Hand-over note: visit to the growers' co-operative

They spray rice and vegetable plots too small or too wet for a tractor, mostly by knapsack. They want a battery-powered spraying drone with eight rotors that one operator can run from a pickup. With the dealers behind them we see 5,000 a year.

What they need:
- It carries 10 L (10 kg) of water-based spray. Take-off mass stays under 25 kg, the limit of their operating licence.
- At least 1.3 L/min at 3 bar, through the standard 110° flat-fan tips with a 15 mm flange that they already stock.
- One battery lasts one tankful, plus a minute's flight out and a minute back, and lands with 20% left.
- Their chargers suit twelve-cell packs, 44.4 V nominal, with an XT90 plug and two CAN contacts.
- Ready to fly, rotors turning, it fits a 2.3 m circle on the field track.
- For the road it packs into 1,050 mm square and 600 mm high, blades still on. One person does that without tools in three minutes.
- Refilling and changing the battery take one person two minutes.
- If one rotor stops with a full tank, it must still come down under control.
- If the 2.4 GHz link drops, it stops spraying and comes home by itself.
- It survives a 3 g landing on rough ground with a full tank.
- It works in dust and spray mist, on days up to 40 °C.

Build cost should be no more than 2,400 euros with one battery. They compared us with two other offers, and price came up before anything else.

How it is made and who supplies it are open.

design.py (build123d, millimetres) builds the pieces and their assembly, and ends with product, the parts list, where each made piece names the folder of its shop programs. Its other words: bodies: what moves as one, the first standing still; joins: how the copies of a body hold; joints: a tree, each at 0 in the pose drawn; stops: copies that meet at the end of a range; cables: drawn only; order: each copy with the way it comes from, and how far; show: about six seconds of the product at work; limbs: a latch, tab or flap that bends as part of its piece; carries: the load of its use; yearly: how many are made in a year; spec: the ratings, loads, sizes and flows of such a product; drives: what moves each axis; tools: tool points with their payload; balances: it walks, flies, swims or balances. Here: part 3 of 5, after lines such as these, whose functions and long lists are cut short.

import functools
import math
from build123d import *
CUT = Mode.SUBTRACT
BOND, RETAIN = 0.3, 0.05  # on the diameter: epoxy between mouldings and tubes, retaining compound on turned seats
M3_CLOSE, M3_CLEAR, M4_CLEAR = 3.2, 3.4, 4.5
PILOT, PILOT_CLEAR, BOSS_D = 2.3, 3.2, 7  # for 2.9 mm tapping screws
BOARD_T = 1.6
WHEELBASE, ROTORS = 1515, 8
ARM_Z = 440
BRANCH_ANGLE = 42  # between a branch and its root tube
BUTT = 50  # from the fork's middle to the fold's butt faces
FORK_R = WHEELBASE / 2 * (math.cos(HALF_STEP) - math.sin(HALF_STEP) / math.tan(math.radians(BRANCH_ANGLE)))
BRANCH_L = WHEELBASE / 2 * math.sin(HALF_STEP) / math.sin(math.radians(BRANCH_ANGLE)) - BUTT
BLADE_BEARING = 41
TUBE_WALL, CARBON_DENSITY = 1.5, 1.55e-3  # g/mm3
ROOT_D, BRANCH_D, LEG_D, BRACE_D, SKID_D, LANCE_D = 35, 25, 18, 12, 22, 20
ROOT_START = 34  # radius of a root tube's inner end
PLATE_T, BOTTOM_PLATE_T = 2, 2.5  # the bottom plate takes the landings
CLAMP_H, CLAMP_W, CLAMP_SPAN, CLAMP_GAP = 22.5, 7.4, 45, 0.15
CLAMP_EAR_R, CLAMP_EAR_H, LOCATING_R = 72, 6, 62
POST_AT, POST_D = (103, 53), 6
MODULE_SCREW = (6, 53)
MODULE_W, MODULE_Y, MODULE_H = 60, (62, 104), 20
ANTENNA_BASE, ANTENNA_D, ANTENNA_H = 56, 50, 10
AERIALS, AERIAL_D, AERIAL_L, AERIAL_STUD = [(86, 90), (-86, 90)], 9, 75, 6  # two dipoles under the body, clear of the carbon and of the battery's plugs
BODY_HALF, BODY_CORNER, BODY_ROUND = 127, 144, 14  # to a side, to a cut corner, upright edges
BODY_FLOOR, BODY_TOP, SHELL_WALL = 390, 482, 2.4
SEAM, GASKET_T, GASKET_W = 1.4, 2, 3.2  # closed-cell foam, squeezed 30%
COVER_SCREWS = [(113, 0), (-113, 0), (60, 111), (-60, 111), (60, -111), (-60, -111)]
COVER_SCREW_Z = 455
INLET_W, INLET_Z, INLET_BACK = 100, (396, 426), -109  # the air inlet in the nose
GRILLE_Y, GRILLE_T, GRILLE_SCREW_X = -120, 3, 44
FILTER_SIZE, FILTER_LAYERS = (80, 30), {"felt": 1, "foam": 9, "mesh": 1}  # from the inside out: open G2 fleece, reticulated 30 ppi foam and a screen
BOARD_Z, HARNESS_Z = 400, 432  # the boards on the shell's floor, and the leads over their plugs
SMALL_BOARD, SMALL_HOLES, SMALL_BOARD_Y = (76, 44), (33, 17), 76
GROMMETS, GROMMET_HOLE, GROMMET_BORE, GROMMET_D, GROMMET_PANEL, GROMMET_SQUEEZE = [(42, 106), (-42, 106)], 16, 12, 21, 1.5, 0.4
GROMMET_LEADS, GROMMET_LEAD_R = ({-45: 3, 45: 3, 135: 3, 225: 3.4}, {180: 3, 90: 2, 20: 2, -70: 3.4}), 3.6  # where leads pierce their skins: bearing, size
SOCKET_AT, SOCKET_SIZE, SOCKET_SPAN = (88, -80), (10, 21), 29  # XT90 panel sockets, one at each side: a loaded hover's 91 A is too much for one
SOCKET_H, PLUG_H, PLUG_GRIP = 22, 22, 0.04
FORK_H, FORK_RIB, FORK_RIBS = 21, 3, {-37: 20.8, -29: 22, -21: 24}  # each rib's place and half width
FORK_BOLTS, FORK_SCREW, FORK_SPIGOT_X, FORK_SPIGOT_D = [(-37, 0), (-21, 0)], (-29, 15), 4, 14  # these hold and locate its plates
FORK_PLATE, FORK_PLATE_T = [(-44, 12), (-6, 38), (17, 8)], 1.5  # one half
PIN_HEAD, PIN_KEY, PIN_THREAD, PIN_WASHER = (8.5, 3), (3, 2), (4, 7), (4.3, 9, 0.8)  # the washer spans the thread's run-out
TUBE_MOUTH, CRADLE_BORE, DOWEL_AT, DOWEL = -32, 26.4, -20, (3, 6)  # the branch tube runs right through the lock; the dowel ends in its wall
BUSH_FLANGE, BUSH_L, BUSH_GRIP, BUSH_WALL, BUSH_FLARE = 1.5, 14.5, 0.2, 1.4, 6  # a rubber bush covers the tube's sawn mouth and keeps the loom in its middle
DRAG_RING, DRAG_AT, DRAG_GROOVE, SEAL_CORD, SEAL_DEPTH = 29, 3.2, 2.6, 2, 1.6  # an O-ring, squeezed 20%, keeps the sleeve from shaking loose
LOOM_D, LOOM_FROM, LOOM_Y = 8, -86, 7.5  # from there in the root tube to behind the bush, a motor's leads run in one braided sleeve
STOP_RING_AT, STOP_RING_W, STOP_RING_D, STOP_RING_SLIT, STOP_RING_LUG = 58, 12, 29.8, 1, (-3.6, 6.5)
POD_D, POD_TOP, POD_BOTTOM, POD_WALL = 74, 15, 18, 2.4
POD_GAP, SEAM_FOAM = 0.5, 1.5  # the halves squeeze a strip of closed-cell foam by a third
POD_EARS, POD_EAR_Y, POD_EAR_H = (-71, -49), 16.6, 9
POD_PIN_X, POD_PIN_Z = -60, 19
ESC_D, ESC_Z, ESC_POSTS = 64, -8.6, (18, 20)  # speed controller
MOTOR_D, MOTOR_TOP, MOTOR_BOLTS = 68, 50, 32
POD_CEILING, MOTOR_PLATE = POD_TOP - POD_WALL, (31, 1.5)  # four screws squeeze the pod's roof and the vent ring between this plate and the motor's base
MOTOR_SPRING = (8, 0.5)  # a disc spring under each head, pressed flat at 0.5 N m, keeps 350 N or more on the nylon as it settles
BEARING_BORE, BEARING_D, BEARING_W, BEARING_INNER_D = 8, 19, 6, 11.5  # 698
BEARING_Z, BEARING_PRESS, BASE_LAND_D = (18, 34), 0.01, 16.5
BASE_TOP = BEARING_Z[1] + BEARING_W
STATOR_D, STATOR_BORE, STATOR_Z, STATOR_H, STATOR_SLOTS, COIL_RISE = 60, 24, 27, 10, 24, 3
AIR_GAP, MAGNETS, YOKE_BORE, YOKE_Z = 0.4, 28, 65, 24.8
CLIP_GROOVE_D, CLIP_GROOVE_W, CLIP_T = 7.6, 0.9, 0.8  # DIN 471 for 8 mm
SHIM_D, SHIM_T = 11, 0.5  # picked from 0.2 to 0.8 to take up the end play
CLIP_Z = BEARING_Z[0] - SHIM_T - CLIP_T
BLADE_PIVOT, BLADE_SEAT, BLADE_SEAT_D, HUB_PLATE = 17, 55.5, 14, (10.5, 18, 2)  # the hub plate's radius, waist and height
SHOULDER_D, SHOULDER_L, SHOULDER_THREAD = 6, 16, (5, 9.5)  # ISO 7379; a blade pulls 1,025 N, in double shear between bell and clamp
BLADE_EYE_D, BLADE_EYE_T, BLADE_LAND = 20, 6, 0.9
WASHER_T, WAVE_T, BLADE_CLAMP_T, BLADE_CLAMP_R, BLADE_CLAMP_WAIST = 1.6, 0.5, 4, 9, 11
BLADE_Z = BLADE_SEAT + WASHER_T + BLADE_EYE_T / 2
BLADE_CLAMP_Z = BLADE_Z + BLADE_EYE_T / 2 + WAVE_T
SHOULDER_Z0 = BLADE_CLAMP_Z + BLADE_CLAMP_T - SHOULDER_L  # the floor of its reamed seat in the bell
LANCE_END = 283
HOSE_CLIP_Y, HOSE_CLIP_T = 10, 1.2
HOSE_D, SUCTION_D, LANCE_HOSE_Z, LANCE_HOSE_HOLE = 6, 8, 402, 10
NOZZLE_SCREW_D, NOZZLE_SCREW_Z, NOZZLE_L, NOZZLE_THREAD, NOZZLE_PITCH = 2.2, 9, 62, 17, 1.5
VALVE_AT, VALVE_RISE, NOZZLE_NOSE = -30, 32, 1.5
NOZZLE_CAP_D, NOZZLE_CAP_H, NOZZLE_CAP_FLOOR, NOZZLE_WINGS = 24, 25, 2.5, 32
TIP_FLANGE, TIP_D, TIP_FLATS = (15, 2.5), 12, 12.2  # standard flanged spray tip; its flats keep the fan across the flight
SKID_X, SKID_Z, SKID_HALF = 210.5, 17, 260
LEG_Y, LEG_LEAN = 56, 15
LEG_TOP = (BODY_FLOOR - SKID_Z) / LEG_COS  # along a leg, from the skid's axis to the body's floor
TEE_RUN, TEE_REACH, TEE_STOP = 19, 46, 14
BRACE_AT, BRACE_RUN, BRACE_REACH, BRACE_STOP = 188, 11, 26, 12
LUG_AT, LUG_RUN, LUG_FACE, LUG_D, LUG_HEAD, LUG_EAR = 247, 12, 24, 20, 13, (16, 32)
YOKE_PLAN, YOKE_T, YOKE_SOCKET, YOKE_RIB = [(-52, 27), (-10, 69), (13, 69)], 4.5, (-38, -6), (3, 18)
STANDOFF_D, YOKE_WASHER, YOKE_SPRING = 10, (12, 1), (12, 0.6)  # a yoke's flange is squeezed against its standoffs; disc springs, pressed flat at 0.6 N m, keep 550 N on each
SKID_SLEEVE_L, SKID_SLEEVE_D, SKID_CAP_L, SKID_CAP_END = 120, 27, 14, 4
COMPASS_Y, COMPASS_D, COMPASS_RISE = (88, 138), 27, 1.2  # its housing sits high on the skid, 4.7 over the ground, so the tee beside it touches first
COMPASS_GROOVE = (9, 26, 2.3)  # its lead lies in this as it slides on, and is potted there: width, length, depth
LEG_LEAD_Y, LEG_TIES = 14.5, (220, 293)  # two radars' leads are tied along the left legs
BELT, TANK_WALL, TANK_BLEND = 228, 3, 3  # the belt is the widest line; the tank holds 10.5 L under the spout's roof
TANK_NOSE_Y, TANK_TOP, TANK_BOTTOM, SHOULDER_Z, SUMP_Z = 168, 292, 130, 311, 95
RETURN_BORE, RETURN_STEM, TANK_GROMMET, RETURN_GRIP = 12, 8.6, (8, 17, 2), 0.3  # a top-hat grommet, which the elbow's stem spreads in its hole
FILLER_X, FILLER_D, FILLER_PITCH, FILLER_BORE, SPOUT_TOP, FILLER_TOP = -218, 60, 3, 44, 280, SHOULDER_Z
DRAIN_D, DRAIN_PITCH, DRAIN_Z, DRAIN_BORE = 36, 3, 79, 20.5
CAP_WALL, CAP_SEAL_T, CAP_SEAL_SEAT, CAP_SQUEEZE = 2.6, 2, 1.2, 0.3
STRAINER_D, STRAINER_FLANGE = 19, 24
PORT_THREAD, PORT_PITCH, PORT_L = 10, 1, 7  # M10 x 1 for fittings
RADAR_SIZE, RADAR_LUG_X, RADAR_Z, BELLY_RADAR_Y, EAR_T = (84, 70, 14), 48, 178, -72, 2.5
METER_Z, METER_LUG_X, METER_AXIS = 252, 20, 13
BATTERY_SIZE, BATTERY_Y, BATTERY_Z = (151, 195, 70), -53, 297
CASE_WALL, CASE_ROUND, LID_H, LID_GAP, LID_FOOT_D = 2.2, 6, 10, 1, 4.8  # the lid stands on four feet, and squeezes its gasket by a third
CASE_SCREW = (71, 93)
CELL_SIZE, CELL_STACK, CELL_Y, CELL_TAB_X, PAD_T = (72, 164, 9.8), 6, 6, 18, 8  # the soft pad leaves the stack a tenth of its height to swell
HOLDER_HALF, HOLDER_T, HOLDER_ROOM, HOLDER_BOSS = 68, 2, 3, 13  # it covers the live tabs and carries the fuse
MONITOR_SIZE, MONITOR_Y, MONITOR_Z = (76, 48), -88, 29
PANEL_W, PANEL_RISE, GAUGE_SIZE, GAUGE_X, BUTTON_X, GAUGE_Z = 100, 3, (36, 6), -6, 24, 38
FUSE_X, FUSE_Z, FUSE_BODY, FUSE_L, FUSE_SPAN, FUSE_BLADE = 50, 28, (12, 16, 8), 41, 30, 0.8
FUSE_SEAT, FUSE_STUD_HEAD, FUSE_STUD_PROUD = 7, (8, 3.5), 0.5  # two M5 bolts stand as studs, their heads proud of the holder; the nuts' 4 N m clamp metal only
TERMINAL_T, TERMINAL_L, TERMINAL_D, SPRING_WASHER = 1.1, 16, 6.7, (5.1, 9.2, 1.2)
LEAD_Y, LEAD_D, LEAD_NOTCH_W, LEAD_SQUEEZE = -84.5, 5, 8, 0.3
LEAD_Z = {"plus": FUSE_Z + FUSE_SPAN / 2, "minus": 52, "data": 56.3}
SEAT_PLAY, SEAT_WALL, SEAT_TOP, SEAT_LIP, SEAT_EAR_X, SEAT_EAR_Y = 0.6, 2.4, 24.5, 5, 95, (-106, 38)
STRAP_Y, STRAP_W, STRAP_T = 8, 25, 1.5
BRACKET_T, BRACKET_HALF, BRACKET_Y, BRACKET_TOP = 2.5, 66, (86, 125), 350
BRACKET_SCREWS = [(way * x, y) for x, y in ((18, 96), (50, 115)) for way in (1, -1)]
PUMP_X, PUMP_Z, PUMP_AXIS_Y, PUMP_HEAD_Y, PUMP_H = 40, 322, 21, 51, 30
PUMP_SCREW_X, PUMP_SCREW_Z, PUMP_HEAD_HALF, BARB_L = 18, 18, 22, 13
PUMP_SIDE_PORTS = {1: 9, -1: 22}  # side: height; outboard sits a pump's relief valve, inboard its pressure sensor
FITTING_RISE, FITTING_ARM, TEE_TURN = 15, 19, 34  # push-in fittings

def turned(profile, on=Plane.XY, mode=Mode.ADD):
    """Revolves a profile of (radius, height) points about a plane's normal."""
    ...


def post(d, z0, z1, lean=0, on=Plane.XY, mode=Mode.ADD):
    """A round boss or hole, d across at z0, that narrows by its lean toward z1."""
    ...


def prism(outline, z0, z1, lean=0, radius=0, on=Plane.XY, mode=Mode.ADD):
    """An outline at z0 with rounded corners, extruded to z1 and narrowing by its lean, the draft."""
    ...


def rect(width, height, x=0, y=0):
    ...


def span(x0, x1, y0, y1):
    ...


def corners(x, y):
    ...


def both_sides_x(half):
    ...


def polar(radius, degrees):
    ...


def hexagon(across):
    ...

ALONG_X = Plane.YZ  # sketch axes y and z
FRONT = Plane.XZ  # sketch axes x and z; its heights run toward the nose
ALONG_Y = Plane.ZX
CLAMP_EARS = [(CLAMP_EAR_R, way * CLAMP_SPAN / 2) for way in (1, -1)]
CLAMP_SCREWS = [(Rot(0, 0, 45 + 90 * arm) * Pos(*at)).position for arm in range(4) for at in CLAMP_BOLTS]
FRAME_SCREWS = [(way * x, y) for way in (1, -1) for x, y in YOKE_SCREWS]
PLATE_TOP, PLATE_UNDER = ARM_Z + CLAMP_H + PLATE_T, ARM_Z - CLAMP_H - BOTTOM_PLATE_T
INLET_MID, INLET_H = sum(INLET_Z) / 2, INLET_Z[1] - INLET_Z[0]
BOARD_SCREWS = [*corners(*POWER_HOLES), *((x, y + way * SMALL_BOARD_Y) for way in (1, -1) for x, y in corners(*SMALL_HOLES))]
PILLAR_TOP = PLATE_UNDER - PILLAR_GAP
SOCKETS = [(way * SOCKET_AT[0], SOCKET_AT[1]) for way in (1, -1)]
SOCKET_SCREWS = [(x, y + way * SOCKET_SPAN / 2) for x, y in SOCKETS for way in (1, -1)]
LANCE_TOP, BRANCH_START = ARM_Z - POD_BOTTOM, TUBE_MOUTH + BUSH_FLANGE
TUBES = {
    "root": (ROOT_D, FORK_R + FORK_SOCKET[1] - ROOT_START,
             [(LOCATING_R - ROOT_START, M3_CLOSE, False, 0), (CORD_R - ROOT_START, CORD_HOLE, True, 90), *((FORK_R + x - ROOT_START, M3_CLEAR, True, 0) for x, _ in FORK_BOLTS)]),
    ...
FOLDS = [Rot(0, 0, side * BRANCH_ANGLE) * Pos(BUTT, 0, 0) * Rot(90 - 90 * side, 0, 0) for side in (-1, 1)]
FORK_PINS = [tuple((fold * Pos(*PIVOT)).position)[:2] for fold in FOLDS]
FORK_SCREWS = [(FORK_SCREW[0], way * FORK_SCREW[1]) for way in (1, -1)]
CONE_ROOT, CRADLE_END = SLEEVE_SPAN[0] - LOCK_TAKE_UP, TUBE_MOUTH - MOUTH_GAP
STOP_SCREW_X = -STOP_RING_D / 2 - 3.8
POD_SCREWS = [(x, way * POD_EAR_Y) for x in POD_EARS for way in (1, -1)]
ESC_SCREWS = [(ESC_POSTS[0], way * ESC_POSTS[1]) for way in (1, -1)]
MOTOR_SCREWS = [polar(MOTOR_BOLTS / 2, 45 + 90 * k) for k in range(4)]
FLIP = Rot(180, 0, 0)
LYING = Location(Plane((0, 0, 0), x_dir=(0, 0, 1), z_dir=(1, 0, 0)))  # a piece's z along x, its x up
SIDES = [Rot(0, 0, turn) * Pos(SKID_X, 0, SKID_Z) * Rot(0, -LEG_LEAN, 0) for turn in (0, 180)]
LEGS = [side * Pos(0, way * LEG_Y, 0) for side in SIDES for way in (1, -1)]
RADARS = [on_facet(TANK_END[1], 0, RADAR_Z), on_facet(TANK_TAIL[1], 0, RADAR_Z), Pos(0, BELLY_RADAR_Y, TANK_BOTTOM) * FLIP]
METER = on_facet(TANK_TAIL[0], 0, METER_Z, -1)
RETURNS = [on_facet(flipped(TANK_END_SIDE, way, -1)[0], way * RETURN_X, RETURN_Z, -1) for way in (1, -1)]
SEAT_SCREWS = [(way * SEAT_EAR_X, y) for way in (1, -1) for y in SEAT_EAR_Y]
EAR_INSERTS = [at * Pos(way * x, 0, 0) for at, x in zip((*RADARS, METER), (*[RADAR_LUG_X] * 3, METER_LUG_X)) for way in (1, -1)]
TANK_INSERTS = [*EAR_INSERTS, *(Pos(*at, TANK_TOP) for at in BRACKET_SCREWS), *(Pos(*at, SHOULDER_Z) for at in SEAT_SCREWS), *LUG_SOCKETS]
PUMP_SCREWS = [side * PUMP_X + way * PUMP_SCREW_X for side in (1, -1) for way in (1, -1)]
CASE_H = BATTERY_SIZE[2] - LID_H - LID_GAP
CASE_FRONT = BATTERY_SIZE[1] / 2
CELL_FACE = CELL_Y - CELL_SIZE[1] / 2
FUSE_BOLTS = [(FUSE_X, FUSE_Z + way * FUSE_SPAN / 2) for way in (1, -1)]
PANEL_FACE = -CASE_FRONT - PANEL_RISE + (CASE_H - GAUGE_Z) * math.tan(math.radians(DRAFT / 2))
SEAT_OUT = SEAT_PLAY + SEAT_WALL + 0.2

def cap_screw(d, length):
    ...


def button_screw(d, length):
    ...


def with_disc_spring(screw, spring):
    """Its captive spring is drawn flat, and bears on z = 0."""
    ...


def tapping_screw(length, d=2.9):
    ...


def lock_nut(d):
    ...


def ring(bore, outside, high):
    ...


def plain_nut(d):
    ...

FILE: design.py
def make_ring_terminal():
    """Its tongue lies on z = 0, and its barrel hangs beside it, along +x."""
    with BuildPart() as terminal:
        post(10, 0, TERMINAL_T)
        prism(span(0, TERMINAL_L / 2 + 1, -2.2, 2.2), 0, TERMINAL_T)
        with Locations((0, 0, TERMINAL_T - TERMINAL_D / 2)):
            post(TERMINAL_D, TERMINAL_L / 2, TERMINAL_L, on=ALONG_X)
            post(TERMINAL_D - 2 * TERMINAL_T, TERMINAL_L / 2, TERMINAL_L, on=ALONG_X, mode=CUT)
        post(5.3, 0, TERMINAL_T, mode=CUT)
    return terminal.part


def flat_tie(half, low, top):
    """A cable tie round leads that lie in a row along y."""
    with BuildPart() as tie:
        for out, mode in ((1, Mode.ADD), (0, CUT)):
            prism(span(-half - out, half + out, low - out, top + out), -1.25, 1.25, 0, 2 + out, mode=mode)
        prism(rect(4.4, 4, 0, low - 2.5), -2.75, 1.25)
    return tie.part


def make_loom_tie():
    """On a loom's sleeve just behind the bush, which it can't pass."""
    return cable_tie(LOOM_D / 2)


def make_pack_tie():
    """On the battery's leads just inside their grommet, which it can't pass."""
    return flat_tie(LEAD_D / 2, LEAD_Z["plus"] - LEAD_D / 2, LEAD_Z["data"] + 1)


def cable_tie(radius, lead_y=0):
    """Drawn tight round a tube or bundle, and round a 3 mm lead beside it."""
    with BuildPart() as tie:
        for out, mode in ((1, Mode.ADD), (0, CUT)):
            post(2 * (radius + out), 0, 2.5, mode=mode)
            if lead_y:
                turn = math.degrees(math.asin((radius - 1.5) / lead_y))
                x, y = polar(1.5 + out, turn)
                prism(both_sides_x([polar(radius + out, turn), (x, y + lead_y)]), 0, 2.5, mode=mode)
                with Locations((0, lead_y)):
                    post(3 + 2 * out, 0, 2.5, mode=mode)
        prism(rect(4, 4.4, radius + 2.5), 0, 4)
    return tie.part


def make_leg_tie():
    return cable_tie(LEG_D / 2, LEG_LEAD_Y)


def make_harness_tie():
    """On the leads just inside a grommet, which it can't pass."""
    return cable_tie(GROMMET_LEAD_R + 1.6)


def make_shoulder_screw():
    """ISO 7379, standing on its shoulder."""
    (d, length), shoulder, top = SHOULDER_THREAD, SHOULDER_D / 2, SHOULDER_L + 4.5
    with BuildPart() as screw:
        turned([(0, -length), (d / 2 - 0.5, -length), (d / 2, 0.5 - length), (d / 2, -2.4), (1.93, -2.4), (1.93, 0), (shoulder - 0.18, 0), (shoulder, 0.18), (shoulder, SHOULDER_L - 2),
                (shoulder - 0.18, SHOULDER_L - 2), (shoulder - 0.18, SHOULDER_L), (5, SHOULDER_L), (5, top - 0.4), (4.6, top), (0, top)])
        prism(hexagon(3), top - 2.4, top, mode=CUT)
    return screw.part


def o_ring(bore):
    with BuildPart() as seal:
        Torus((bore + SEAL_CORD) / 2, SEAL_CORD / 2)
    return seal.part


def make_circlip():
    inner = CLIP_GROOVE_D / 2
    with BuildPart() as clip:
        with BuildSketch():
            with Locations((0, 0.3)):
                Circle(inner + 1.2)
            with Locations((0, -inner - 0.85)):
                Rectangle(6.6, 4.7)
            Circle(inner + 3.2, mode=Mode.INTERSECT)
            Circle(inner, mode=CUT)
            with Locations((0, -inner)):
                Rectangle(1.8, 7, mode=CUT)
            with Locations((2.1, -inner - 1.6), (-2.1, -inner - 1.6)):
                Circle(0.6, mode=CUT)
        extrude(amount=CLIP_T)
    return clip.part


def make_frame_post():
    return ring(3, POST_D, 2 * CLAMP_H)


def grommet(leads):
    """Drawn free. It snaps in from outside by its cone; each lead is pushed through its skin, which closes round it."""
    bore, hole, flange, top = GROMMET_BORE / 2, GROMMET_HOLE / 2, GROMMET_D / 2, GROMMET_PANEL + 2
    seat = hole + GROMMET_SQUEEZE
    with BuildPart() as piece:
        turned([(0, -2), (flange - 0.8, -2), (flange, -1), (flange, 0), (seat, 0), (seat, GROMMET_PANEL), (hole + 0.8, GROMMET_PANEL), (hole - 0.5, top),
                (bore, top), (bore, -1.2), (0, -1.2)])
        for bearing, d in leads.items():
            with Locations(polar(GROMMET_LEAD_R, bearing)):
                post(d, -2, -1.2, mode=CUT)
    return piece.part


HOSE_CLIP_Z = -HOSE_D / 2 - HOSE_CLIP_T - 0.3


def make_hose_clip():
    """A P-clip under z = 0, its loop along x."""
    with BuildPart() as clip:
        prism(span(-4.5, 4.5, -4.5, HOSE_CLIP_Y), -2 * HOSE_CLIP_T, 0)
        with Locations((0, HOSE_CLIP_Y, HOSE_CLIP_Z)):
            post(HOSE_D + 2 * HOSE_CLIP_T + 0.2, -4.5, 4.5, on=ALONG_X)
            post(HOSE_D + 0.2, -4.5, 4.5, on=ALONG_X, mode=CUT)
        post(M3_CLEAR, -3, 0, mode=CUT)
    return clip.part


# Units that are bought complete


def make_stator():
    top, tooth, shoe = STATOR_Z + STATOR_H, 2.6, STATOR_D / 2 - 1.2
    with BuildPart() as stator:
        with BuildSketch(Plane.XY.offset(STATOR_Z)):
            Circle(STATOR_D / 2)
            with PolarLocations(0, STATOR_SLOTS, 180 / STATOR_SLOTS):
                Polygon((18, -0.2), (shoe, -0.7), (shoe, 0.7), (18, 0.2), align=None, mode=CUT)  # the air's way between two coils, behind the slot's wedge
            Circle(STATOR_BORE / 2, mode=CUT)
        extrude(amount=STATOR_H)
        with PolarLocations(0, STATOR_SLOTS):  # coil heads
            prism([(18.5, -1.9), (shoe, -tooth - 0.3), (shoe, tooth + 0.3), (18.5, 1.9)], STATOR_Z - COIL_RISE, top + COIL_RISE)
    return stator.part


def make_magnet_ring():
    face = STATOR_D / 2 + AIR_GAP
    with BuildPart() as rotor:
        turned(span(YOKE_BORE / 2, MOTOR_D / 2, YOKE_Z, BASE_TOP))
        with PolarLocations(0, MAGNETS):
            prism(span(face, YOKE_BORE / 2 + 0.1, -2.8, 2.8), STATOR_Z, STATOR_Z + STATOR_H)
    return rotor.part


def module_case():
    """Hangs from the top plate by a tongue with two M3 holes; z = 0 is the plate's underside."""
    with BuildPart() as case:
        prism(span(-MODULE_W / 2, MODULE_W / 2, *MODULE_Y), -MODULE_H, 0, 0, 3)
        prism(span(-MODULE_SCREW[0] - 4, MODULE_SCREW[0] + 4, MODULE_SCREW[1] - 4, MODULE_Y[0] + 1), -7, 0, 0, 2)
        with Locations(*corners(*MODULE_SCREW)[:2]):
            post(3, -7, 0, mode=CUT)
    return case.part


def make_flight_controller():
    with BuildPart() as unit:
        add(module_case())
        prism(span(-MODULE_W / 2, 4, MODULE_Y[0] + 5, MODULE_Y[1] - 4), 0, 4, 0, 2)  # the inertial unit
    return unit.part


def make_power_unit():
    return module_case()


def make_antenna():
    with BuildPart() as antenna:
        prism(rect(ANTENNA_BASE, ANTENNA_BASE), 0, 4, 0, 3)
        turned([(0, 4), (ANTENNA_D / 2, 4), (ANTENNA_D / 2, ANTENNA_H - 1.5), (ANTENNA_D / 2 - 1.5, ANTENNA_H), (0, ANTENNA_H)])
    return antenna.part


def make_aerial():
    """Hangs under z = 0, by a stud through the shell."""
    with BuildPart() as aerial:
        turned([(0, -AERIAL_L), (AERIAL_D / 2 - 2, -AERIAL_L), (AERIAL_D / 2 - 1, 1.5 - AERIAL_L), (AERIAL_D / 2, -8), (AERIAL_D / 2 + 1, -6), (AERIAL_D / 2 + 1, 0),
                (AERIAL_STUD / 2, 0), (AERIAL_STUD / 2, 9), (0, 9)])
    return aerial.part


def make_compass():
    """Along z from its leading end, with +y down."""
    length, bore, outer, (wide, long, deep) = COMPASS_Y[1] - COMPASS_Y[0], (SKID_D + BOND) / 2, COMPASS_D / 2, COMPASS_GROOVE
    with BuildPart() as groove:
        post(2 * (bore + deep), 0, long)
        prism(span(-wide / 2, wide / 2, -COMPASS_D, 0), 0, long, mode=Mode.INTERSECT)
    with BuildPart() as compass:
        with Locations((0, -COMPASS_RISE)):
            turned([(0, 0), (outer - 0.5, 0), (outer, 1), (outer, length - 6), (outer + 1, length - 5), (outer + 1, length - 1), (outer, length), (0, length)])
        prism(span(-outer, outer, outer - COMPASS_RISE + 0.05, COMPASS_D), 0, length, mode=CUT)  # its collar is flat underneath
        post(2 * bore, 0, length, mode=CUT)
        add(groove.part, mode=CUT)
    return compass.part


def ears(reach):
    """Two ears that lie on the tank's inserts."""
    prism(rect(2 * reach + 12, 12), 0, EAR_T, 0, 4)
    with GridLocations(2 * reach, 0, 2, 1):
        post(M4_CLEAR, 0, EAR_T, mode=CUT)


RADAR_GLAND = (RADAR_SIZE[0] / 2 + 9, -20, 7)


def make_radar():
    with BuildPart() as radar:
        prism(rect(*RADAR_SIZE[:2]), EAR_T - 1, RADAR_SIZE[2], 0, 5)
        fillet(radar.faces().sort_by(Axis.Z)[-1].edges(), 1.5)
        ears(RADAR_LUG_X)
        with Locations((0, *RADAR_GLAND[1:])):
            post(8, 0, RADAR_GLAND[0], on=ALONG_X)
    return radar.part


def barb(hose, z0, z1, on=Plane.XY):
    r, step = hose / 2 - 1, (z1 - z0) / 4
    turned([(0, z0), (r, z0), (r, z0 + 2 * step), (r + 0.6, z0 + 2 * step), (r, z0 + 3 * step), (r + 0.6, z0 + 3 * step), (r - 0.2, z1), (0, z1)], on)


METER_HALF = 16


def make_flow_meter():
    with BuildPart() as meter:
        prism(rect(26, 2 * METER_HALF), EAR_T - 1, 2 * METER_AXIS - 2, 0, 4)
        ears(METER_LUG_X)
        with Locations((0, 0, METER_AXIS)):
            barb(SUCTION_D, -METER_HALF, -METER_HALF - BARB_L, ALONG_Y)
            post(PORT_THREAD, METER_HALF - PORT_L - 1, METER_HALF, on=ALONG_Y, mode=CUT)
            post(4, -METER_HALF - BARB_L, METER_HALF, on=ALONG_Y, mode=CUT)
    return meter.part


def make_pump():
    """Stands with its foot on y = 0; the inlet is under its head, the outlet on top, and a port from the outlet at each side."""
    head = PUMP_HEAD_Y + 9
    with BuildPart() as pump:
        prism(span(-25, 25, 0, 2 * PUMP_AXIS_Y - 2), 0, PUMP_H, 0, 3)
        prism(span(-PUMP_HEAD_HALF, PUMP_HEAD_HALF, 2 * PUMP_AXIS_Y - 4, head), 0, PUMP_H, 0, 2)
        with Locations(*((x, 0, PUMP_H / 2 + z) for x, z in corners(16, 10))):  # the head's screws
            post(5.5, head, head + 2, on=ALONG_Y)
        with Locations((0, PUMP_AXIS_Y)):
            post(37, PUMP_H, PUMP_H + 5)
            post(28, PUMP_H + 5, PUMP_H + 22)  # the motor's stator
            post(5.1, 8, PUMP_H + 22, mode=CUT)
        with Locations((0, PUMP_HEAD_Y)):
            barb(HOSE_D, 0, -BARB_L)
            post(PORT_THREAD, PUMP_H - PORT_L - 1, PUMP_H, mode=CUT)
            post(2.6, -BARB_L, PUMP_H, mode=CUT)
        for way, z in PUMP_SIDE_PORTS.items():
            with Locations((0, PUMP_HEAD_Y, z)):
                post(PORT_THREAD, way * (PUMP_HEAD_HALF - PORT_L - 1), way * PUMP_HEAD_HALF, on=ALONG_X, mode=CUT)
                post(2, 0, way * PUMP_HEAD_HALF, on=ALONG_X, mode=CUT)
        with Locations((PUMP_SCREW_X, 0, PUMP_SCREW_Z), (-PUMP_SCREW_X, 0, PUMP_SCREW_Z)):
            post(3, 0, 9, on=ALONG_Y, mode=CUT)
    return pump.part


def make_pump_rotor():
    low, top = PUMP_H + 5.5, PUMP_H + 26
    with BuildPart() as rotor:
        turned([(0, 8), (2.5, 8), (2.5, top - 3.5), (14.5, top - 3.5), (14.5, low), (18, low), (18, top - 2), (16, top), (0, top)])
        with PolarLocations(9, 5):
            post(5, top - 1, top, mode=CUT)
    return rotor.part


def port_stem(high):
    """The threaded end and hexagon that the fittings share; they seat on z = 0."""
    post(PORT_THREAD, 1 - PORT_L, 0)
    prism(hexagon(13), 0, high)


def make_tee_fitting():
    with BuildPart() as fitting:
        port_stem(5)
        post(9, 5, FITTING_RISE)
        with Locations((0, 0, FITTING_RISE)):
            post(12, -FITTING_ARM, FITTING_ARM, on=ALONG_X)
            post(HOSE_D + 0.1, -FITTING_ARM, FITTING_ARM, on=ALONG_X, mode=CUT)
        post(5, -PORT_L, FITTING_RISE, mode=CUT)
    return fitting.part


ELBOW_RISE = 11


def elbow(hose):
    """What stands above an elbow's stem, and the way through both."""
    with Locations((0, 0, ELBOW_RISE)):
        post(hose + 5.6, -7, FITTING_ARM, on=ALONG_X)
    post(10, 0, ELBOW_RISE)
    with Locations((0, 0, ELBOW_RISE)):
        post(hose + 0.1, -3.5, FITTING_ARM, on=ALONG_X, mode=CUT)
    post(hose - 2, -2 * PORT_L, ELBOW_RISE, mode=CUT)


def make_drain_elbow():
    with BuildPart() as fitting:
        port_stem(4)
        elbow(SUCTION_D)
    return fitting.part


def make_return_elbow():
    """Its stem's barb comes to lie behind the grommet."""
    stem, behind = RETURN_STEM / 2, -2 * TANK_GROMMET[2] - TANK_WALL
    with BuildPart() as fitting:
        turned([(0, behind - 3), (stem - 0.7, behind - 3), (stem + 0.4, behind), (stem, behind), (stem, 0), (stem + 2.5, 0), (stem + 2.5, 2), (0, 2)])
        elbow(HOSE_D)
    return fitting.part


def make_tank_grommet():
    """Drawn free. It is pushed into the tank's wall from outside, by its cone."""
    (bore, flange, lip), seat = TANK_GROMMET, RETURN_BORE / 2 + RETURN_GRIP
    with BuildPart() as piece:
        turned([(bore / 2, lip), (flange / 2 - 0.8, lip), (flange / 2, lip / 2), (flange / 2, 0), (seat, 0), (seat, -TANK_WALL), (seat + 0.6, -TANK_WALL),
                (seat - 0.8, -TANK_WALL - lip), (bore / 2, -TANK_WALL - lip)])
    return piece.part


def make_tank_vent():
    with BuildPart() as vent:
        port_stem(2)
        post(12, 2, 4, 10)
        post(3, -PORT_L, 4, mode=CUT)
    return vent.part


def make_bleed_valve():
    with BuildPart() as valve:
        port_stem(6)
        prism(rect(22, 44, 0, 2), 6, 28, 0, 5)
        with Locations((0, 0, 17)):
            post(16, 24, 32, on=ALONG_Y)  # its knob
            post(HOSE_D + 0.1, -20, -10, on=ALONG_Y, mode=CUT)
    return valve.part


SENSOR_L = 22


def make_pressure_sensor():
    with BuildPart() as sensor:
        port_stem(5)
        post(12, 5, SENSOR_L)
    return sensor.part


def make_strainer():
    """A mesh thimble. Its flange sits in the drain's seal, under the neck's lip."""
    outer, flange = STRAINER_D / 2, STRAINER_FLANGE / 2
    with BuildPart() as strainer:
        turned([(outer - 0.6, 0), (flange, 0), (flange, 1.4), (outer, 1.4), (outer, 28), (outer - 3, 31), (0, 31), (0, 30.4), (outer - 3.2, 30.4), (outer - 0.6, 27.8)])
        with PolarLocations(outer, 12):
            prism(rect(4, 2.4), 4, 26, mode=CUT)
    return strainer.part


NOZZLE_SPIGOT = 20


def make_nozzle_body():
    """z = 0 is the lance's end. The anti-drip valve leans toward -x."""
    valve = Plane((0, 0, VALVE_AT), x_dir=(0, 1, 0), z_dir=(-math.cos(math.radians(VALVE_RISE)), 0, math.sin(math.radians(VALVE_RISE))))
    spigot, thread, nose = (LANCE_D - 2 * TUBE_WALL - BOND) / 2, NOZZLE_THREAD / 2, TIP_FLANGE[0] / 2
    with BuildPart() as body:
        turned([(0, -NOZZLE_L), (nose, -NOZZLE_L), (nose, NOZZLE_NOSE - NOZZLE_L), (thread, NOZZLE_NOSE - NOZZLE_L), (thread, VALVE_AT - 8),
                (LANCE_D / 2 + 0.5, VALVE_AT - 6), (LANCE_D / 2 + 0.5, VALVE_AT), (thread + 0.5, VALVE_AT + 3), (thread + 0.5, -4), (LANCE_D / 2, -3),
                (LANCE_D / 2, 0), (spigot, 0), (spigot, NOZZLE_SPIGOT), (0, NOZZLE_SPIGOT)])
        with BuildPart():  # two cheeks on its nose take the tip's flats
            post(TIP_FLANGE[0], -NOZZLE_L, 0.5 - NOZZLE_L - TIP_FLANGE[1])
            prism(rect(TIP_FLATS + 0.1, NOZZLE_THREAD), -NOZZLE_L, -NOZZLE_L - TIP_FLANGE[1], mode=CUT)
        barb(HOSE_D, NOZZLE_SPIGOT, NOZZLE_SPIGOT + BARB_L)
        turned([(0, 0), (8, 0), (8, 22), (15, 24), (15, 41), (12, 44), (0, 44)], valve)
        with Locations(*(valve.location * Rot(0, 0, 45 * k) for k in range(8))):
            prism(span(14, 16.2, -1.5, 1.5), 26, 40)
        post(2.6, -NOZZLE_L, NOZZLE_SPIGOT + BARB_L, mode=CUT)
        with Locations((0, 0, NOZZLE_SCREW_Z)):
            post(0.75 * NOZZLE_SCREW_D, 2.6, LANCE_D, on=ALONG_X, mode=CUT)
    return body.part


def make_spray_tip():
    flange, thick = TIP_FLANGE
    with BuildPart() as tip:
        turned([(0, -7), (TIP_D / 2 - 1.5, -7), (TIP_D / 2, -5), (TIP_D / 2, 0), (flange / 2, 0), (flange / 2, thick), (0, thick)])
        prism(rect(TIP_FLATS, 2 * flange), -7, thick, mode=Mode.INTERSECT)
        prism([(-1.2, -7), (1.2, -7), (0, -4.5)], -TIP_D, TIP_D, on=ALONG_X, mode=CUT)  # the fan spreads along this slot
        post(2.6, -4, thick, mode=CUT)
        post(1, -7, 0, mode=CUT)
    return tip.part


def make_cell():
    with BuildPart() as cell:
        prism(rect(*CELL_SIZE[:2]), 0, CELL_SIZE[2], 0, 2)
    return cell.part


def make_fuse():
    width, length, high = FUSE_BODY
    with BuildPart() as fuse:
        prism(rect(width, length), 0, high, 0, 1)
        prism(rect(width - 0.5, FUSE_L), (high - FUSE_BLADE) / 2, (high + FUSE_BLADE) / 2, 0, 2)
        with GridLocations(0, FUSE_SPAN, 1, 2):
            post(5.3, 0, high, mode=CUT)
    return fuse.part


def make_battery_strap():
    half, low, top = BATTERY_SIZE[0] / 2 + SEAT_OUT, -SEAT_WALL, BATTERY_SIZE[2]
    loop = lambda g: both_sides_x([(half + g, low - g), (half + g, SEAT_TOP + g / 2), (BATTERY_SIZE[0] / 2 + g, top + g)])
    with BuildPart() as strap:
        prism(loop(STRAP_T), -STRAP_W / 2, STRAP_W / 2, on=FRONT)
        prism(loop(0), -STRAP_W / 2, STRAP_W / 2, on=FRONT, mode=CUT)
    return strap.part


SOCKET_TAIL = 6


def make_battery_socket():
    """Its flange lies under z = 0."""
    with BuildPart() as socket:
        prism(rect(SOCKET_SIZE[0] + 2, SOCKET_SPAN + 7), -2.5, 0, 0, 3)
        prism(rect(*SOCKET_SIZE), -SOCKET_H, SOCKET_TAIL, 0, 1.5)
        prism(rect(SOCKET_SIZE[0] - 2, SOCKET_SIZE[1] - 2), -SOCKET_H, 10 - SOCKET_H, 0, 1, mode=CUT)
        with GridLocations(0, SOCKET_SPAN, 1, 2):
            post(PILOT_CLEAR, -2.5, 0, mode=CUT)
    return socket.part


def make_battery_plug():
    with BuildPart() as plug:
        prism(rect(SOCKET_SIZE[0] + 2, SOCKET_SIZE[1] + 2), -PLUG_H, 0, 0, 2)
        prism(rect(SOCKET_SIZE[0] - 2 + PLUG_GRIP, SOCKET_SIZE[1] - 2 + PLUG_GRIP), 0, 9.5, 0, 1)
    return plug.part


# Where things stand


FORWARD = Location(FRONT)  # a piece's z toward the nose
ARMS = [Pos(0, 0, ARM_Z) * Rot(0, 0, 45 + 90 * k) for k in range(4)]
FORKS = [arm * Pos(FORK_R, 0, 0) for arm in ARMS]
HINGES = [fork * fold for fork in FORKS for fold in FOLDS]
BRANCHES = [fork * Rot(0, 0, side * BRANCH_ANGLE) * Pos(BUTT, 0, 0) for fork in FORKS for side in (-1, 1)]
MOTORS = [branch * Pos(BRANCH_L, 0, 0) for branch in BRANCHES]
HUBS = [Pos(motor.position) * Rot(0, 0, BLADE_BEARING) for motor in MOTORS]
PIVOTS = [hub * Rot(0, 0, turn) * Pos(BLADE_PIVOT, 0, 0) for hub in HUBS for turn in (0, 180)]
SPRAYING = (0, 3, 4, 7)  # the side rotors, one of each fork, have a lance under them
PLAIN = tuple(n for n in range(ROTORS) if n not in SPRAYING)
NOZZLES = [MOTORS[n] * Pos(0, 0, LANCE_END - ARM_Z) for n in SPRAYING]
FORK_TOP = FORK_H + FORK_PLATE_T
HOSE_CLIPS = [fork * Pos(*FORK_BOLTS[1], -FORK_TOP) * Rot(0, 0, 0 if n % 2 else 180) for fork, n in zip(FORKS, SPRAYING)]
STOP_RINGS = [branch * Pos(STOP_RING_AT, 0, 0) * LYING for branch in BRANCHES]
FILLER_CAP = Pos(FILLER_X, 0, FILLER_TOP + CAP_SEAL_T - CAP_SQUEEZE)
DRAIN_CAP = Pos(0, 0, DRAIN_Z - CAP_SEAL_T + CAP_SQUEEZE) * FLIP
ELBOW = DRAIN_CAP * Pos(0, 0, PORT_L) * Rot(0, 0, -60)
PUMPS = [Pos(way * PUMP_X, BRACKET_Y[1] + BRACKET_T, PUMP_Z) for way in (1, -1)]
VALVES, SENSORS = ([pump * Pos(way * PUMP_HEAD_HALF, PUMP_HEAD_Y, PUMP_SIDE_PORTS[way]) * Rot(0, 0, 90 - 90 * way) * Location(ALONG_X) for pump, way in zip(PUMPS, ways)]
                   for ways in ((1, -1), (-1, 1)))
RETURN_ELBOWS = [at * Pos(0, 0, TANK_GROMMET[2]) * Rot(0, 0, 90) for at in RETURNS]
TEES = [*(pump * Pos(0, PUMP_HEAD_Y, PUMP_H) * Rot(0, 0, turn) for pump, turn in zip(PUMPS, (-TEE_TURN, 180 + TEE_TURN))), METER * Pos(0, METER_HALF, METER_AXIS) * Rot(-90, 0, 0)]
BATTERY = Pos(0, BATTERY_Y, BATTERY_Z)
CELLS = [BATTERY * Pos(way * (CELL_SIZE[0] / 2 + 0.2), CELL_Y, CASE_WALL + k * CELL_SIZE[2]) for k in range(CELL_STACK) for way in (1, -1)]
HOLDER = BATTERY * Pos(0, CELL_FACE - HOLDER_ROOM, 0) * FORWARD
FUSE_STACKS = [HOLDER * Pos(*at, FUSE_SEAT + FUSE_BLADE + under) for at, under in zip(FUSE_BOLTS, (TERMINAL_T, 0))]  # where the washers lie
TERMINAL = FUSE_STACKS[0] * Pos(0, 0, -TERMINAL_T)
LEAD_GROMMET = BATTERY * Pos(BATTERY_SIZE[0] / 2 - CASE_WALL - 0.2, LEAD_Y, 0) * Location(ALONG_X)
MODULES = [Pos(0, 0, PLATE_TOP - PLATE_T) * Rot(0, 0, turn) for turn in (180, 0)]
FILTER_Y = {layer: INLET_BACK - sum(list(FILTER_LAYERS.values())[:k]) for k, layer in enumerate(FILTER_LAYERS)}

if __name__ == "__main__":
    part = {name[5:]: make() for name, make in list(globals().items()) if name.startswith("make_") and make.__module__ == __name__}
    m3x8, m3x12, m3x35, m3x50, m3x55, m4x12 = (cap_screw(*size) for size in ((3, 8), (3, 12), (3, 35), (3, 50), (3, 55), (4, 12)))
    button_m3x10, button_m4x10, button_m4x16 = (button_screw(*size) for size in ((3, 10), (4, 10), (4, 16)))
    motor_screw, yoke_screw = with_disc_spring(cap_screw(3, 10), MOTOR_SPRING), with_disc_spring(button_m4x16, YOKE_SPRING)
    lug_screw, nozzle_screw = cap_screw(4, 50), tapping_screw(6.5, NOZZLE_SCREW_D)
    tap9, tap13, tap16 = (tapping_screw(length) for length in (9.5, 13, 16))
    nut_m3, nut_m4, nut_m5, nut_m6 = lock_nut(3), lock_nut(4), plain_nut(5), plain_nut(AERIAL_STUD)
    inner_ring, outer_ring = ring(BEARING_BORE, BEARING_INNER_D, BEARING_W), ring(BEARING_INNER_D + 0.2, BEARING_D, BEARING_W)
    washer, wave_washer, shim = ring(6.4, 12, WASHER_T), ring(6.4, 12, WAVE_T), ring(BEARING_BORE + 0.05, SHIM_D, SHIM_T)
    pin_washer, yoke_washer, spring_washer, drag_ring = ring(*PIN_WASHER), ring(4.3, *YOKE_WASHER), ring(*SPRING_WASHER), o_ring(DRAG_RING)

    assembly = Compound(children=[
        Pos(0, 0, PLATE_UNDER) * part["bottom_plate"],  # Bottom plate-1
        Pos(0, 0, PLATE_TOP - PLATE_T) * part["top_plate"],  # Top plate-1
        *[at * FLIP * part["lower_clamp"] for at in ARMS],  # Lower clamp
        *[at * part["upper_clamp"] for at in ARMS],  # Upper clamp
        *[arm * Pos(*at, CLAMP_EAR_H) * m3x12 for arm in ARMS for at in CLAMP_EARS],  # Pinch screw
        *[Pos(p.X, p.Y, PLATE_TOP) * m3x35 for p in CLAMP_SCREWS],  # Clamp screw
        *[Pos(p.X, p.Y, PLATE_UNDER) * FLIP * m3x8 for p in CLAMP_SCREWS],  # Deck screw
        *[arm * Pos(LOCATING_R, 0, CLAMP_H) * m3x8 for arm in ARMS],  # Locating screw
        *[Pos(*at, ARM_Z - CLAMP_H) * part["frame_post"] for at in corners(*POST_AT)],  # Frame post
        *[Pos(*at, z) * turn * m3x8 for z, turn in ((PLATE_UNDER, FLIP), (PLATE_TOP, Pos())) for at in corners(*POST_AT)],  # Post screw
        MODULES[0] * part["flight_controller"],  # Flight controller-1
        MODULES[1] * part["power_unit"],  # Power unit-1
        *[Pos(*at, PLATE_TOP) * m3x8 for at in corners(*MODULE_SCREW)],  # Module screw
        Pos(0, 0, PLATE_TOP) * part["antenna"],  # Antenna-1
        Pos() * part["lower_shell"],  # Lower shell-1
        Pos() * part["top_cover"],  # Top cover-1
        *[Pos(0, 0, ARM_Z - SEAM / 2) * Rot(0, 0, -90 * k) * part["cover_gasket"] for k in range(3)],  # Cover gasket
        Pos(0, 0, ARM_Z - SEAM / 2) * part["tail_gasket"],  # Tail gasket-1
        *[Pos(*at, PILLAR_TOP) * part["pillar_pad"] for at in FRAME_SCREWS],  # Pillar pad
        *[Pos(*at, COVER_SCREW_Z + 2) * tap9 for at in COVER_SCREWS],  # Cover screw
        *[Pos(0, FILTER_Y["felt"], INLET_MID) * FORWARD * part["filter_felt"]],  # Filter felt
        *[Pos(0, FILTER_Y["foam"], INLET_MID) * FORWARD * part["filter_foam"]],  # Filter foam
        *[Pos(0, FILTER_Y["mesh"], INLET_MID) * FORWARD * part["filter_mesh"]],  # Filter mesh
        Pos(0, GRILLE_Y, INLET_MID) * FORWARD * part["grille"],  # Grille-1
        *[Pos(way * GRILLE_SCREW_X, GRILLE_Y - GRILLE_T, INLET_MID) * FORWARD * tap9 for way in (1, -1)],  # Grille screw
        Pos(0, 0, BOARD_Z) * part["power_board"],  # Power board-1

        Pos(0, SMALL_BOARD_Y, BOARD_Z) * part["pump_board"],  # Pump board-1
        Pos(0, -SMALL_BOARD_Y, BOARD_Z) * part["radio_board"],  # Radio board-1
        *[Pos(*at, BOARD_Z + BOARD_T) * tap9 for at in BOARD_SCREWS],  # Board screw
        *[Pos(*at, BODY_FLOOR) * part["aerial"] for at in AERIALS],  # Aerial
        *[Pos(*at, BODY_FLOOR + SHELL_WALL) * nut_m6 for at in AERIALS],  # Aerial nut
        Pos(*GROMMETS[0], BODY_FLOOR) * grommet(GROMMET_LEADS[0]),  # Left grommet-1
        Pos(*GROMMETS[1], BODY_FLOOR) * grommet(GROMMET_LEADS[1]),  # Right grommet-1
        *[Pos(*at, BODY_FLOOR + GROMMET_PANEL + 2) * Rot(0, 0, 90) * part["harness_tie"] for at in GROMMETS],  # Harness tie
        *[Pos(*at, BODY_FLOOR) * part["battery_socket"] for at in SOCKETS],  # Battery socket
        *[Pos(*at, BODY_FLOOR - 2.5) * FLIP * tap9 for at in SOCKET_SCREWS],  # Socket screw
        *[Pos(*at, BODY_FLOOR - SOCKET_H) * part["battery_plug"] for at in SOCKETS],  # Battery plug
        *[arm * Pos(ROOT_START, 0, 0) * LYING * part["root_tube"] for arm in ARMS],  # Root tube
        *[arm * Pos(BODY_CORNER + 0.3, 0, 0) * LYING * part["root_collar"] for arm in ARMS],  # Root collar
        *[fork * part["fork"] for fork in FORKS],  # Fork
        *[fork * turn * Pos(0, 0, FORK_H) * part["fork_plate"] for fork in FORKS for turn in (Pos(), FLIP)],  # Fork plate
        *[fork * turn * Pos(*at, FORK_TOP) * tap9 for fork in FORKS for turn in (Pos(), FLIP) for at in FORK_SCREWS],  # Plate screw
        *[fork * Pos(*FORK_BOLTS[0], FORK_TOP) * m3x50 for fork in FORKS],  # Fork bolt
        *[fork * Pos(*FORK_BOLTS[1], FORK_TOP) * m3x55 for fork in FORKS],  # Clip bolt
        *[at * part["hose_clip"] for at in HOSE_CLIPS],  # Hose clip
        *[fork * Pos(*at, -FORK_TOP - 2 * HOSE_CLIP_T * (k == 1)) * FLIP * nut_m3 for fork in FORKS for k, at in enumerate(FORK_BOLTS)],  # Fork nut
        *[hinge * Pos(CRADLE_END, 0, 0) * LYING * part["fold_seal"] for hinge in HINGES],  # Fold seal
        *[fork * Pos(*at, FORK_TOP) * part["hinge_pin"] for fork in FORKS for at in FORK_PINS],  # Hinge pin
        *[fork * Pos(*at, -FORK_TOP) * FLIP * pin_washer for fork in FORKS for at in FORK_PINS],  # Hinge washer
        *[fork * Pos(*at, -FORK_TOP - PIN_WASHER[2]) * FLIP * nut_m4 for fork in FORKS for at in FORK_PINS],  # Hinge nut
        *[hinge * part["hinge_end"] for hinge in HINGES],  # Hinge end
        *[hinge * Pos(DOWEL_AT, BRANCH_D / 2 - TUBE_WALL + BUSH_GRIP, 0) * Location(ALONG_Y) * part["dowel"] for hinge in HINGES],  # Tube dowel
        *[branch * Pos(TUBE_MOUTH, 0, 0) * LYING * part["loom_bush"] for branch in BRANCHES],  # Loom bush
        *[branch * Pos(TUBE_MOUTH + BUSH_L, 0, 0) * LYING * part["loom_tie"] for branch in BRANCHES],  # Loom tie
        *[hinge * Pos(DRAG_AT, 0, 0) * LYING * drag_ring for hinge in HINGES],  # Drag ring
        *[branch * LYING * part["lock_sleeve"] for branch in BRANCHES],  # Lock sleeve
        *[branch * Pos(BRANCH_START, 0, 0) * LYING * part["branch_tube"] for branch in BRANCHES],  # Branch tube
        *[at * part["stop_ring"] for at in STOP_RINGS],  # Stop ring
        *[at * Pos(STOP_SCREW_X, STOP_RING_LUG[0], STOP_RING_W / 2) * FORWARD * tap9 for at in STOP_RINGS],  # Ring screw
        *[motor * part["pod_top"] for motor in MOTORS],  # Pod top
        *[MOTORS[n] * FLIP * part["pod_bottom"] for n in PLAIN],  # Pod bottom
        *[MOTORS[n] * FLIP * part["lance_pod_bottom"] for n in SPRAYING],  # Lance pod bottom
        *[motor * Pos(0, 0, SEAM_FOAM / 2 - POD_GAP) * turn * Pos(0, 0, -SEAM_FOAM / 2) * part["pod_gasket"] for motor in MOTORS for turn in (Pos(), FLIP)],  # Pod gasket
        *[motor * part["lens"] for motor in MOTORS],  # Lens
        *[motor * Pos(0, 0, ESC_Z) * part["speed_controller"] for motor in MOTORS],  # Speed controller
        *[motor * Pos(*at, -POD_EAR_H) * FLIP * tap16 for motor in MOTORS for at in POD_SCREWS],  # Collar screw
        *[motor * Pos(*at, ESC_Z - 2.2) * FLIP * tap13 for motor in MOTORS for at in ESC_SCREWS],  # Pod screw
        *[motor * Pos(POD_PIN_X, 0, POD_PIN_Z) * tap9 for motor in MOTORS],  # Pod locating screw
        *[motor * Pos(0, 0, POD_TOP) * part["vent_ring"] for motor in MOTORS],  # Vent ring
        *[motor * Pos(0, 0, POD_CEILING) * FLIP * part["motor_plate"] for motor in MOTORS],  # Motor plate
        *[motor * Pos(*at, POD_CEILING - MOTOR_PLATE[1]) * FLIP * motor_screw for motor in MOTORS for at in MOTOR_SCREWS],  # Motor screw
        *[motor * part["motor_base"] for motor in MOTORS],  # Motor base
        *[motor * part["stator"] for motor in MOTORS],  # Stator
        *[motor * Pos(0, 0, z) * outer_ring for motor in MOTORS for z in BEARING_Z],  # Bearing outer ring
        *[motor * Pos(0, 0, z) * inner_ring for motor in MOTORS for z in BEARING_Z],  # Bearing inner ring
        *[hub * part["motor_shaft"] for hub in HUBS],  # Motor shaft
        *[hub * Pos(0, 0, CLIP_Z + CLIP_T) * shim for hub in HUBS],  # Shim
        *[hub * Pos(0, 0, CLIP_Z) * part["circlip"] for hub in HUBS],  # Circlip
        *[hub * part["motor_bell"] for hub in HUBS],  # Motor bell
        *[hub * part["magnet_ring"] for hub in HUBS],  # Magnet ring
        *[at * Pos(0, 0, BLADE_SEAT) * washer for at in PIVOTS],  # Blade washer
        *[at * Pos(0, 0, BLADE_Z) * part["anticlockwise_blade"] for k, at in enumerate(PIVOTS) if k % 4 < 2],  # Anticlockwise blade
        *[at * Pos(0, 0, BLADE_Z) * part["clockwise_blade"] for k, at in enumerate(PIVOTS) if k % 4 > 1],  # Clockwise blade
        *[at * Pos(0, 0, BLADE_Z + BLADE_EYE_T / 2) * wave_washer for at in PIVOTS],  # Wave washer
        *[hub * Pos(0, 0, BLADE_CLAMP_Z) * part["blade_clamp"] for hub in HUBS],  # Blade clamp
        *[at * Pos(0, 0, SHOULDER_Z0) * part["shoulder_screw"] for at in PIVOTS],  # Blade screw
        *[at * Rot(0, 0, 180) * part["lance"] for at in NOZZLES],  # Lance
        *[at * part["nozzle_body"] for at in NOZZLES],  # Nozzle body
        *[at * Pos(LANCE_D / 2, 0, NOZZLE_SCREW_Z) * LYING * nozzle_screw for at in NOZZLES],  # Nozzle screw
        *[at * Pos(0, 0, -NOZZLE_L - TIP_FLANGE[1]) * part["spray_tip"] for at in NOZZLES],  # Spray tip
        *[at * Pos(0, 0, -NOZZLE_L - TIP_FLANGE[1] - NOZZLE_CAP_FLOOR) * part["nozzle_cap"] for at in NOZZLES],  # Nozzle cap
        *[side * Pos(0, 0, LEG_TOP) * part["leg_yoke"] for side in SIDES],  # Leg yoke
        *[Pos(*at, BODY_FLOOR) * part["standoff"] for at in FRAME_SCREWS],  # Standoff
        *[Pos(*at, PLATE_UNDER + BOTTOM_PLATE_T) * m4x12 for at in FRAME_SCREWS],  # Frame screw
        *[Pos(*at, BODY_FLOOR - YOKE_T) * FLIP * yoke_washer for at in FRAME_SCREWS],  # Yoke washer
        *[Pos(*at, BODY_FLOOR - YOKE_T - YOKE_WASHER[1]) * FLIP * yoke_screw for at in FRAME_SCREWS],  # Yoke screw
        *[leg * Pos(0, 0, TEE_STOP) * part["leg"] for leg in LEGS],  # Leg
        *[leg * Location(ALONG_X) * part["skid_tee"] for leg in LEGS],  # Skid tee
        *[side * Rot(0, 0, 90 * way) * Pos(-SKID_HALF, 0, 0) * LYING * part["skid"] for side, way in zip(SIDES, (1, -1))],  # Skid
        *[side * Rot(-90 * way, 0, 0) * Pos(0, 0, SKID_HALF + SKID_CAP_END - SKID_SLEEVE_L) * part["skid_sleeve"] for side in SIDES for way in (1, -1)],  # Skid sleeve
        *[Pos(way * SKID_X, COMPASS_Y[0], SKID_Z) * Rot(-90, 0, 0) * part["compass"] for way in (1, -1)],  # Compass
        *[leg * Pos(0, 0, BRACE_AT) * Rot(0, 0, 180 * (k % 2)) * LYING * part["brace_tee"] for k, leg in enumerate(LEGS)],  # Brace tee
        *[side * Pos(0, BRACE_STOP - LEG_Y, BRACE_AT) * Rot(-90, 0, 0) * part["leg_brace"] for side in SIDES],  # Leg brace
        *[leg * Pos(0, 0, LUG_AT) * Rot(180 * (k in (1, 2)), 0, 0) * Rot(0, 0, -90) * LYING * part["tank_lug"] for k, leg in enumerate(LEGS)],  # Tank lug
        *[leg * Pos(LUG_HEAD, 0, LUG_AT) * LYING * pin_washer for leg in LEGS],  # Lug washer
        *[leg * Pos(LUG_HEAD + PIN_WASHER[2], 0, LUG_AT) * LYING * lug_screw for leg in LEGS],  # Lug screw
        *[LEGS[k] * Pos(0, 0, at) * Rot(0, 0, 180 * k) * part["leg_tie"] for k in range(2) for at in LEG_TIES],  # Leg tie
        Pos() * part["tank"],  # Tank-1
        Pos(FILLER_X, 0, FILLER_TOP) * part["filler_neck"],  # Filler neck-1
        Pos(0, 0, DRAIN_Z) * FLIP * part["drain_neck"],  # Drain neck-1
        *[at * part["insert"] for at in TANK_INSERTS],  # Insert
        *[at * part["tank_grommet"] for at in RETURNS],  # Tank grommet
        *[at * part["return_elbow"] for at in RETURN_ELBOWS],  # Return elbow
        *[at * Pos(0, 0, EAR_T) * button_m4x10 for at in EAR_INSERTS],  # Ear screw
        FILLER_CAP * part["filler_cap"],  # Filler cap-1
        FILLER_CAP * FLIP * part["filler_seal"],  # Filler seal-1
        FILLER_CAP * Pos(0, 0, PORT_L) * part["tank_vent"],  # Tank vent-1
        DRAIN_CAP * part["drain_cap"],  # Drain cap-1
        DRAIN_CAP * FLIP * part["drain_seal"],  # Drain seal-1
        DRAIN_CAP * FLIP * part["strainer"],  # Strainer-1
        ELBOW * part["drain_elbow"],  # Drain elbow-1
        *[at * part["radar"] for at in RADARS],  # Radar
        METER * part["flow_meter"],  # Flow meter-1
        Pos(0, 0, TANK_TOP) * part["pump_bracket"],  # Pump bracket-1
        *[Pos(*at, TANK_TOP + BRACKET_T) * button_m4x10 for at in BRACKET_SCREWS],  # Bracket screw
        *[at * part["pump"] for at in PUMPS],  # Pump
        *[at * Pos(0, PUMP_AXIS_Y, 0) * part["pump_rotor"] for at in PUMPS],  # Pump rotor
        *[Pos(x, BRACKET_Y[1], PUMP_Z + PUMP_SCREW_Z) * FORWARD * button_m3x10 for x in PUMP_SCREWS],  # Pump screw
        *[at * part["tee_fitting"] for at in TEES],  # Tee fitting
        *[at * part["bleed_valve"] for at in VALVES],  # Bleed valve
        *[at * part["pressure_sensor"] for at in SENSORS],  # Pressure sensor
        BATTERY * part["battery_seat"],  # Battery seat-1
        *[Pos(*at, BATTERY_Z + SEAT_TOP) * button_m4x16 for at in SEAT_SCREWS],  # Seat screw
        BATTERY * part["battery_case"],  # Battery case-1
        *[at * part["cell"] for at in CELLS],  # Cell
        HOLDER * part["tab_holder"],  # Tab holder-1
        *[HOLDER * Pos(*at, FUSE_SEAT) * FLIP * part["fuse_stud"] for at in FUSE_BOLTS],  # Fuse screw
        HOLDER * Pos(FUSE_X, FUSE_Z, FUSE_SEAT - (FUSE_BODY[2] - FUSE_BLADE) / 2) * part["fuse"],  # Fuse-1
        TERMINAL * part["ring_terminal"],  # Ring terminal-1
        *[at * spring_washer for at in FUSE_STACKS],  # Fuse washer
        *[at * Pos(0, 0, SPRING_WASHER[2]) * nut_m5 for at in FUSE_STACKS],  # Fuse nut
        LEAD_GROMMET * part["lead_grommet"],  # Lead grommet-1
        LEAD_GROMMET * Pos(0, 0, -2.75) * part["pack_tie"],  # Pack tie-1
        CELLS[-1] * Pos(CELL_SIZE[0] / 2 + 0.2, 0, CELL_SIZE[2]) * part["battery_pad"],  # Battery pad-1
        BATTERY * Pos(0, MONITOR_Y, MONITOR_Z) * FORWARD * part["monitor_board"],  # Monitor board-1
        BATTERY * Pos(GAUGE_X, 2.3 - CASE_FRONT - PANEL_RISE, GAUGE_Z) * FORWARD * part["gauge_window"],  # Gauge window-1
        BATTERY * Pos(BUTTON_X, PANEL_FACE, GAUGE_Z) * FORWARD * part["gauge_button"],  # Gauge button-1
        BATTERY * Pos(0, 0, CASE_H + LID_GAP - SEAM_FOAM) * part["lid_gasket"],  # Lid gasket-1
        BATTERY * Pos(0, 0, CASE_H + LID_GAP) * part["battery_lid"],  # Battery lid-1
        *[BATTERY * Pos(*at, CASE_H + LID_GAP + 2.5) * tap9 for at in corners(*CASE_SCREW)],  # Lid screw
        BATTERY * Pos(0, STRAP_Y - BATTERY_Y, 0) * part["battery_strap"],  # Battery strap-1
    ])


# The product


def copies(name, count, unit=0):
    """The names of a unit's copies of a piece."""
    return [f"{name}-{unit * count + k + 1}" for k in range(count)]


def one(name, unit=0):
    return f"{name}-{unit + 1}"


def spot(frame, *point):
    return [round(v, 3) for v in (frame * Pos(*point)).position]


def heading(frame, *way):
    return [round(v, 5) for v in ((frame * Pos(*way)).position - frame.position).normalized()]


def pod_bottom(n):
    return one("Lance pod bottom", SPRAYING.index(n)) if n in SPRAYING else one("Pod bottom", PLAIN.index(n))


def blades(n):
    return copies("Clockwise blade" if n % 2 else "Anticlockwise blade", 2, n // 2)


def lance_pieces(n):
    return [one(name, SPRAYING.index(n)) for name in ("Lance", "Nozzle body", "Nozzle screw", "Spray tip", "Nozzle cap")] if n in SPRAYING else []


def made(name, material, finish, **more):
    return {name: {"folder": name.lower().replace(" ", "_"), "material": material, "finish": finish, **more}}


def bought(name, what, **more):
    return {name: {"bought": what, **more}}


def unit(name, what, material, finish, grams, **more):
    return bought(name, what, material=material, finish=finish, grams=grams, **more)


def thread(male, d, pitch, start, end):
    return {"male": male, "d": d, "pitch": pitch, "from": list(start), "to": list(end)}


def carbon_tube(name, key):
    d, length, _ = TUBES[key]
    return unit(name, f"roll-wrapped carbon fibre tube {d} x {d - 2 * TUBE_WALL:g}, 70 GPa, supplied cut to {length:.0f} and drilled", "carbon fibre epoxy", WOVEN,
                round(math.pi * (d - TUBE_WALL) * TUBE_WALL * length * CARBON_DENSITY))


LAMINATE, NYLON, BLACK, WHITE = "phenolic laminate", "PA6-GF30", "#1b1d1e plastic", "#f1f3f2 plastic"
WOVEN, TANK_WHITE, STEEL = "#22262a plastic", "#e2eadf plastic", "stainless steel"
STEM = [thread(True, PORT_THREAD, PORT_PITCH, (0, 0, 0), (0, 0, 1 - PORT_L))]
TIE_NAME = "cable tie 2.5 x 100"
PUMP_NAME = "diaphragm pump with brushless motor and its driver, 24 V 20 W, PWM speed input and tacho, 0.2 to 1 L/min, 4 bar"
MOTOR_NAME = "frameless brushless outrunner motor 6010, 24 wedged slots, 28 magnets, 130 rpm/V, 50 V 770 W"


def cap_threads(d, pitch, height):
    return [thread(False, d, pitch, (0, 0, CAP_WALL - height), (0, 0, -CAP_SEAL_SEAT - pitch)), thread(False, PORT_THREAD, PORT_PITCH, (0, 0, PORT_L), (0, 0, 0))]


PIECES = {
    **made("Bottom plate", "aluminium 7075-T6", "black anodised"), **made("Top plate", "aluminium 7075-T6", "black anodised"),
    **made("Lower clamp", "aluminium A380", "aluminium"), **made("Upper clamp", "aluminium A380", "aluminium"),
    **made("Lower shell", "PC-ABS", WHITE), **made("Top cover", "PC-ABS", WHITE), **made("Grille", "PC-ABS", "#33403a plastic"),
    **made("Cover gasket", "foam", "#d9dcdb foam"), **made("Tail gasket", "foam", "#d9dcdb foam"), **made("Pillar pad", "foam", "black foam"),
    **made("Loom bush", "rubber EPDM", "black rubber"), **made("Root collar", "rubber EPDM", "black rubber"),
    **made("Filter felt", "felt", "grey felt"), **made("Filter foam", "foam", "black foam"), **made("Filter mesh", "fabric", "black fabric"),
    **made("Power board", "FR4", "green"), **made("Pump board", "FR4", "green"), **made("Radio board", "FR4", "green"),
    **made("Monitor board", "FR4", "green"),
    **made("Speed controller", "FR4", "green"),
    **carbon_tube("Root tube", "root"), **carbon_tube("Branch tube", "branch"), **carbon_tube("Leg", "leg"), **carbon_tube("Skid", "skid"),
    **made("Lance", LAMINATE, WOVEN), **made("Leg brace", LAMINATE, WOVEN),
    **made("Fork", NYLON, BLACK), **made("Fork plate", "aluminium 5052-H32", "black anodised"), **made("Stop ring", NYLON, BLACK), **made("Fold seal", "foam", "black foam"),
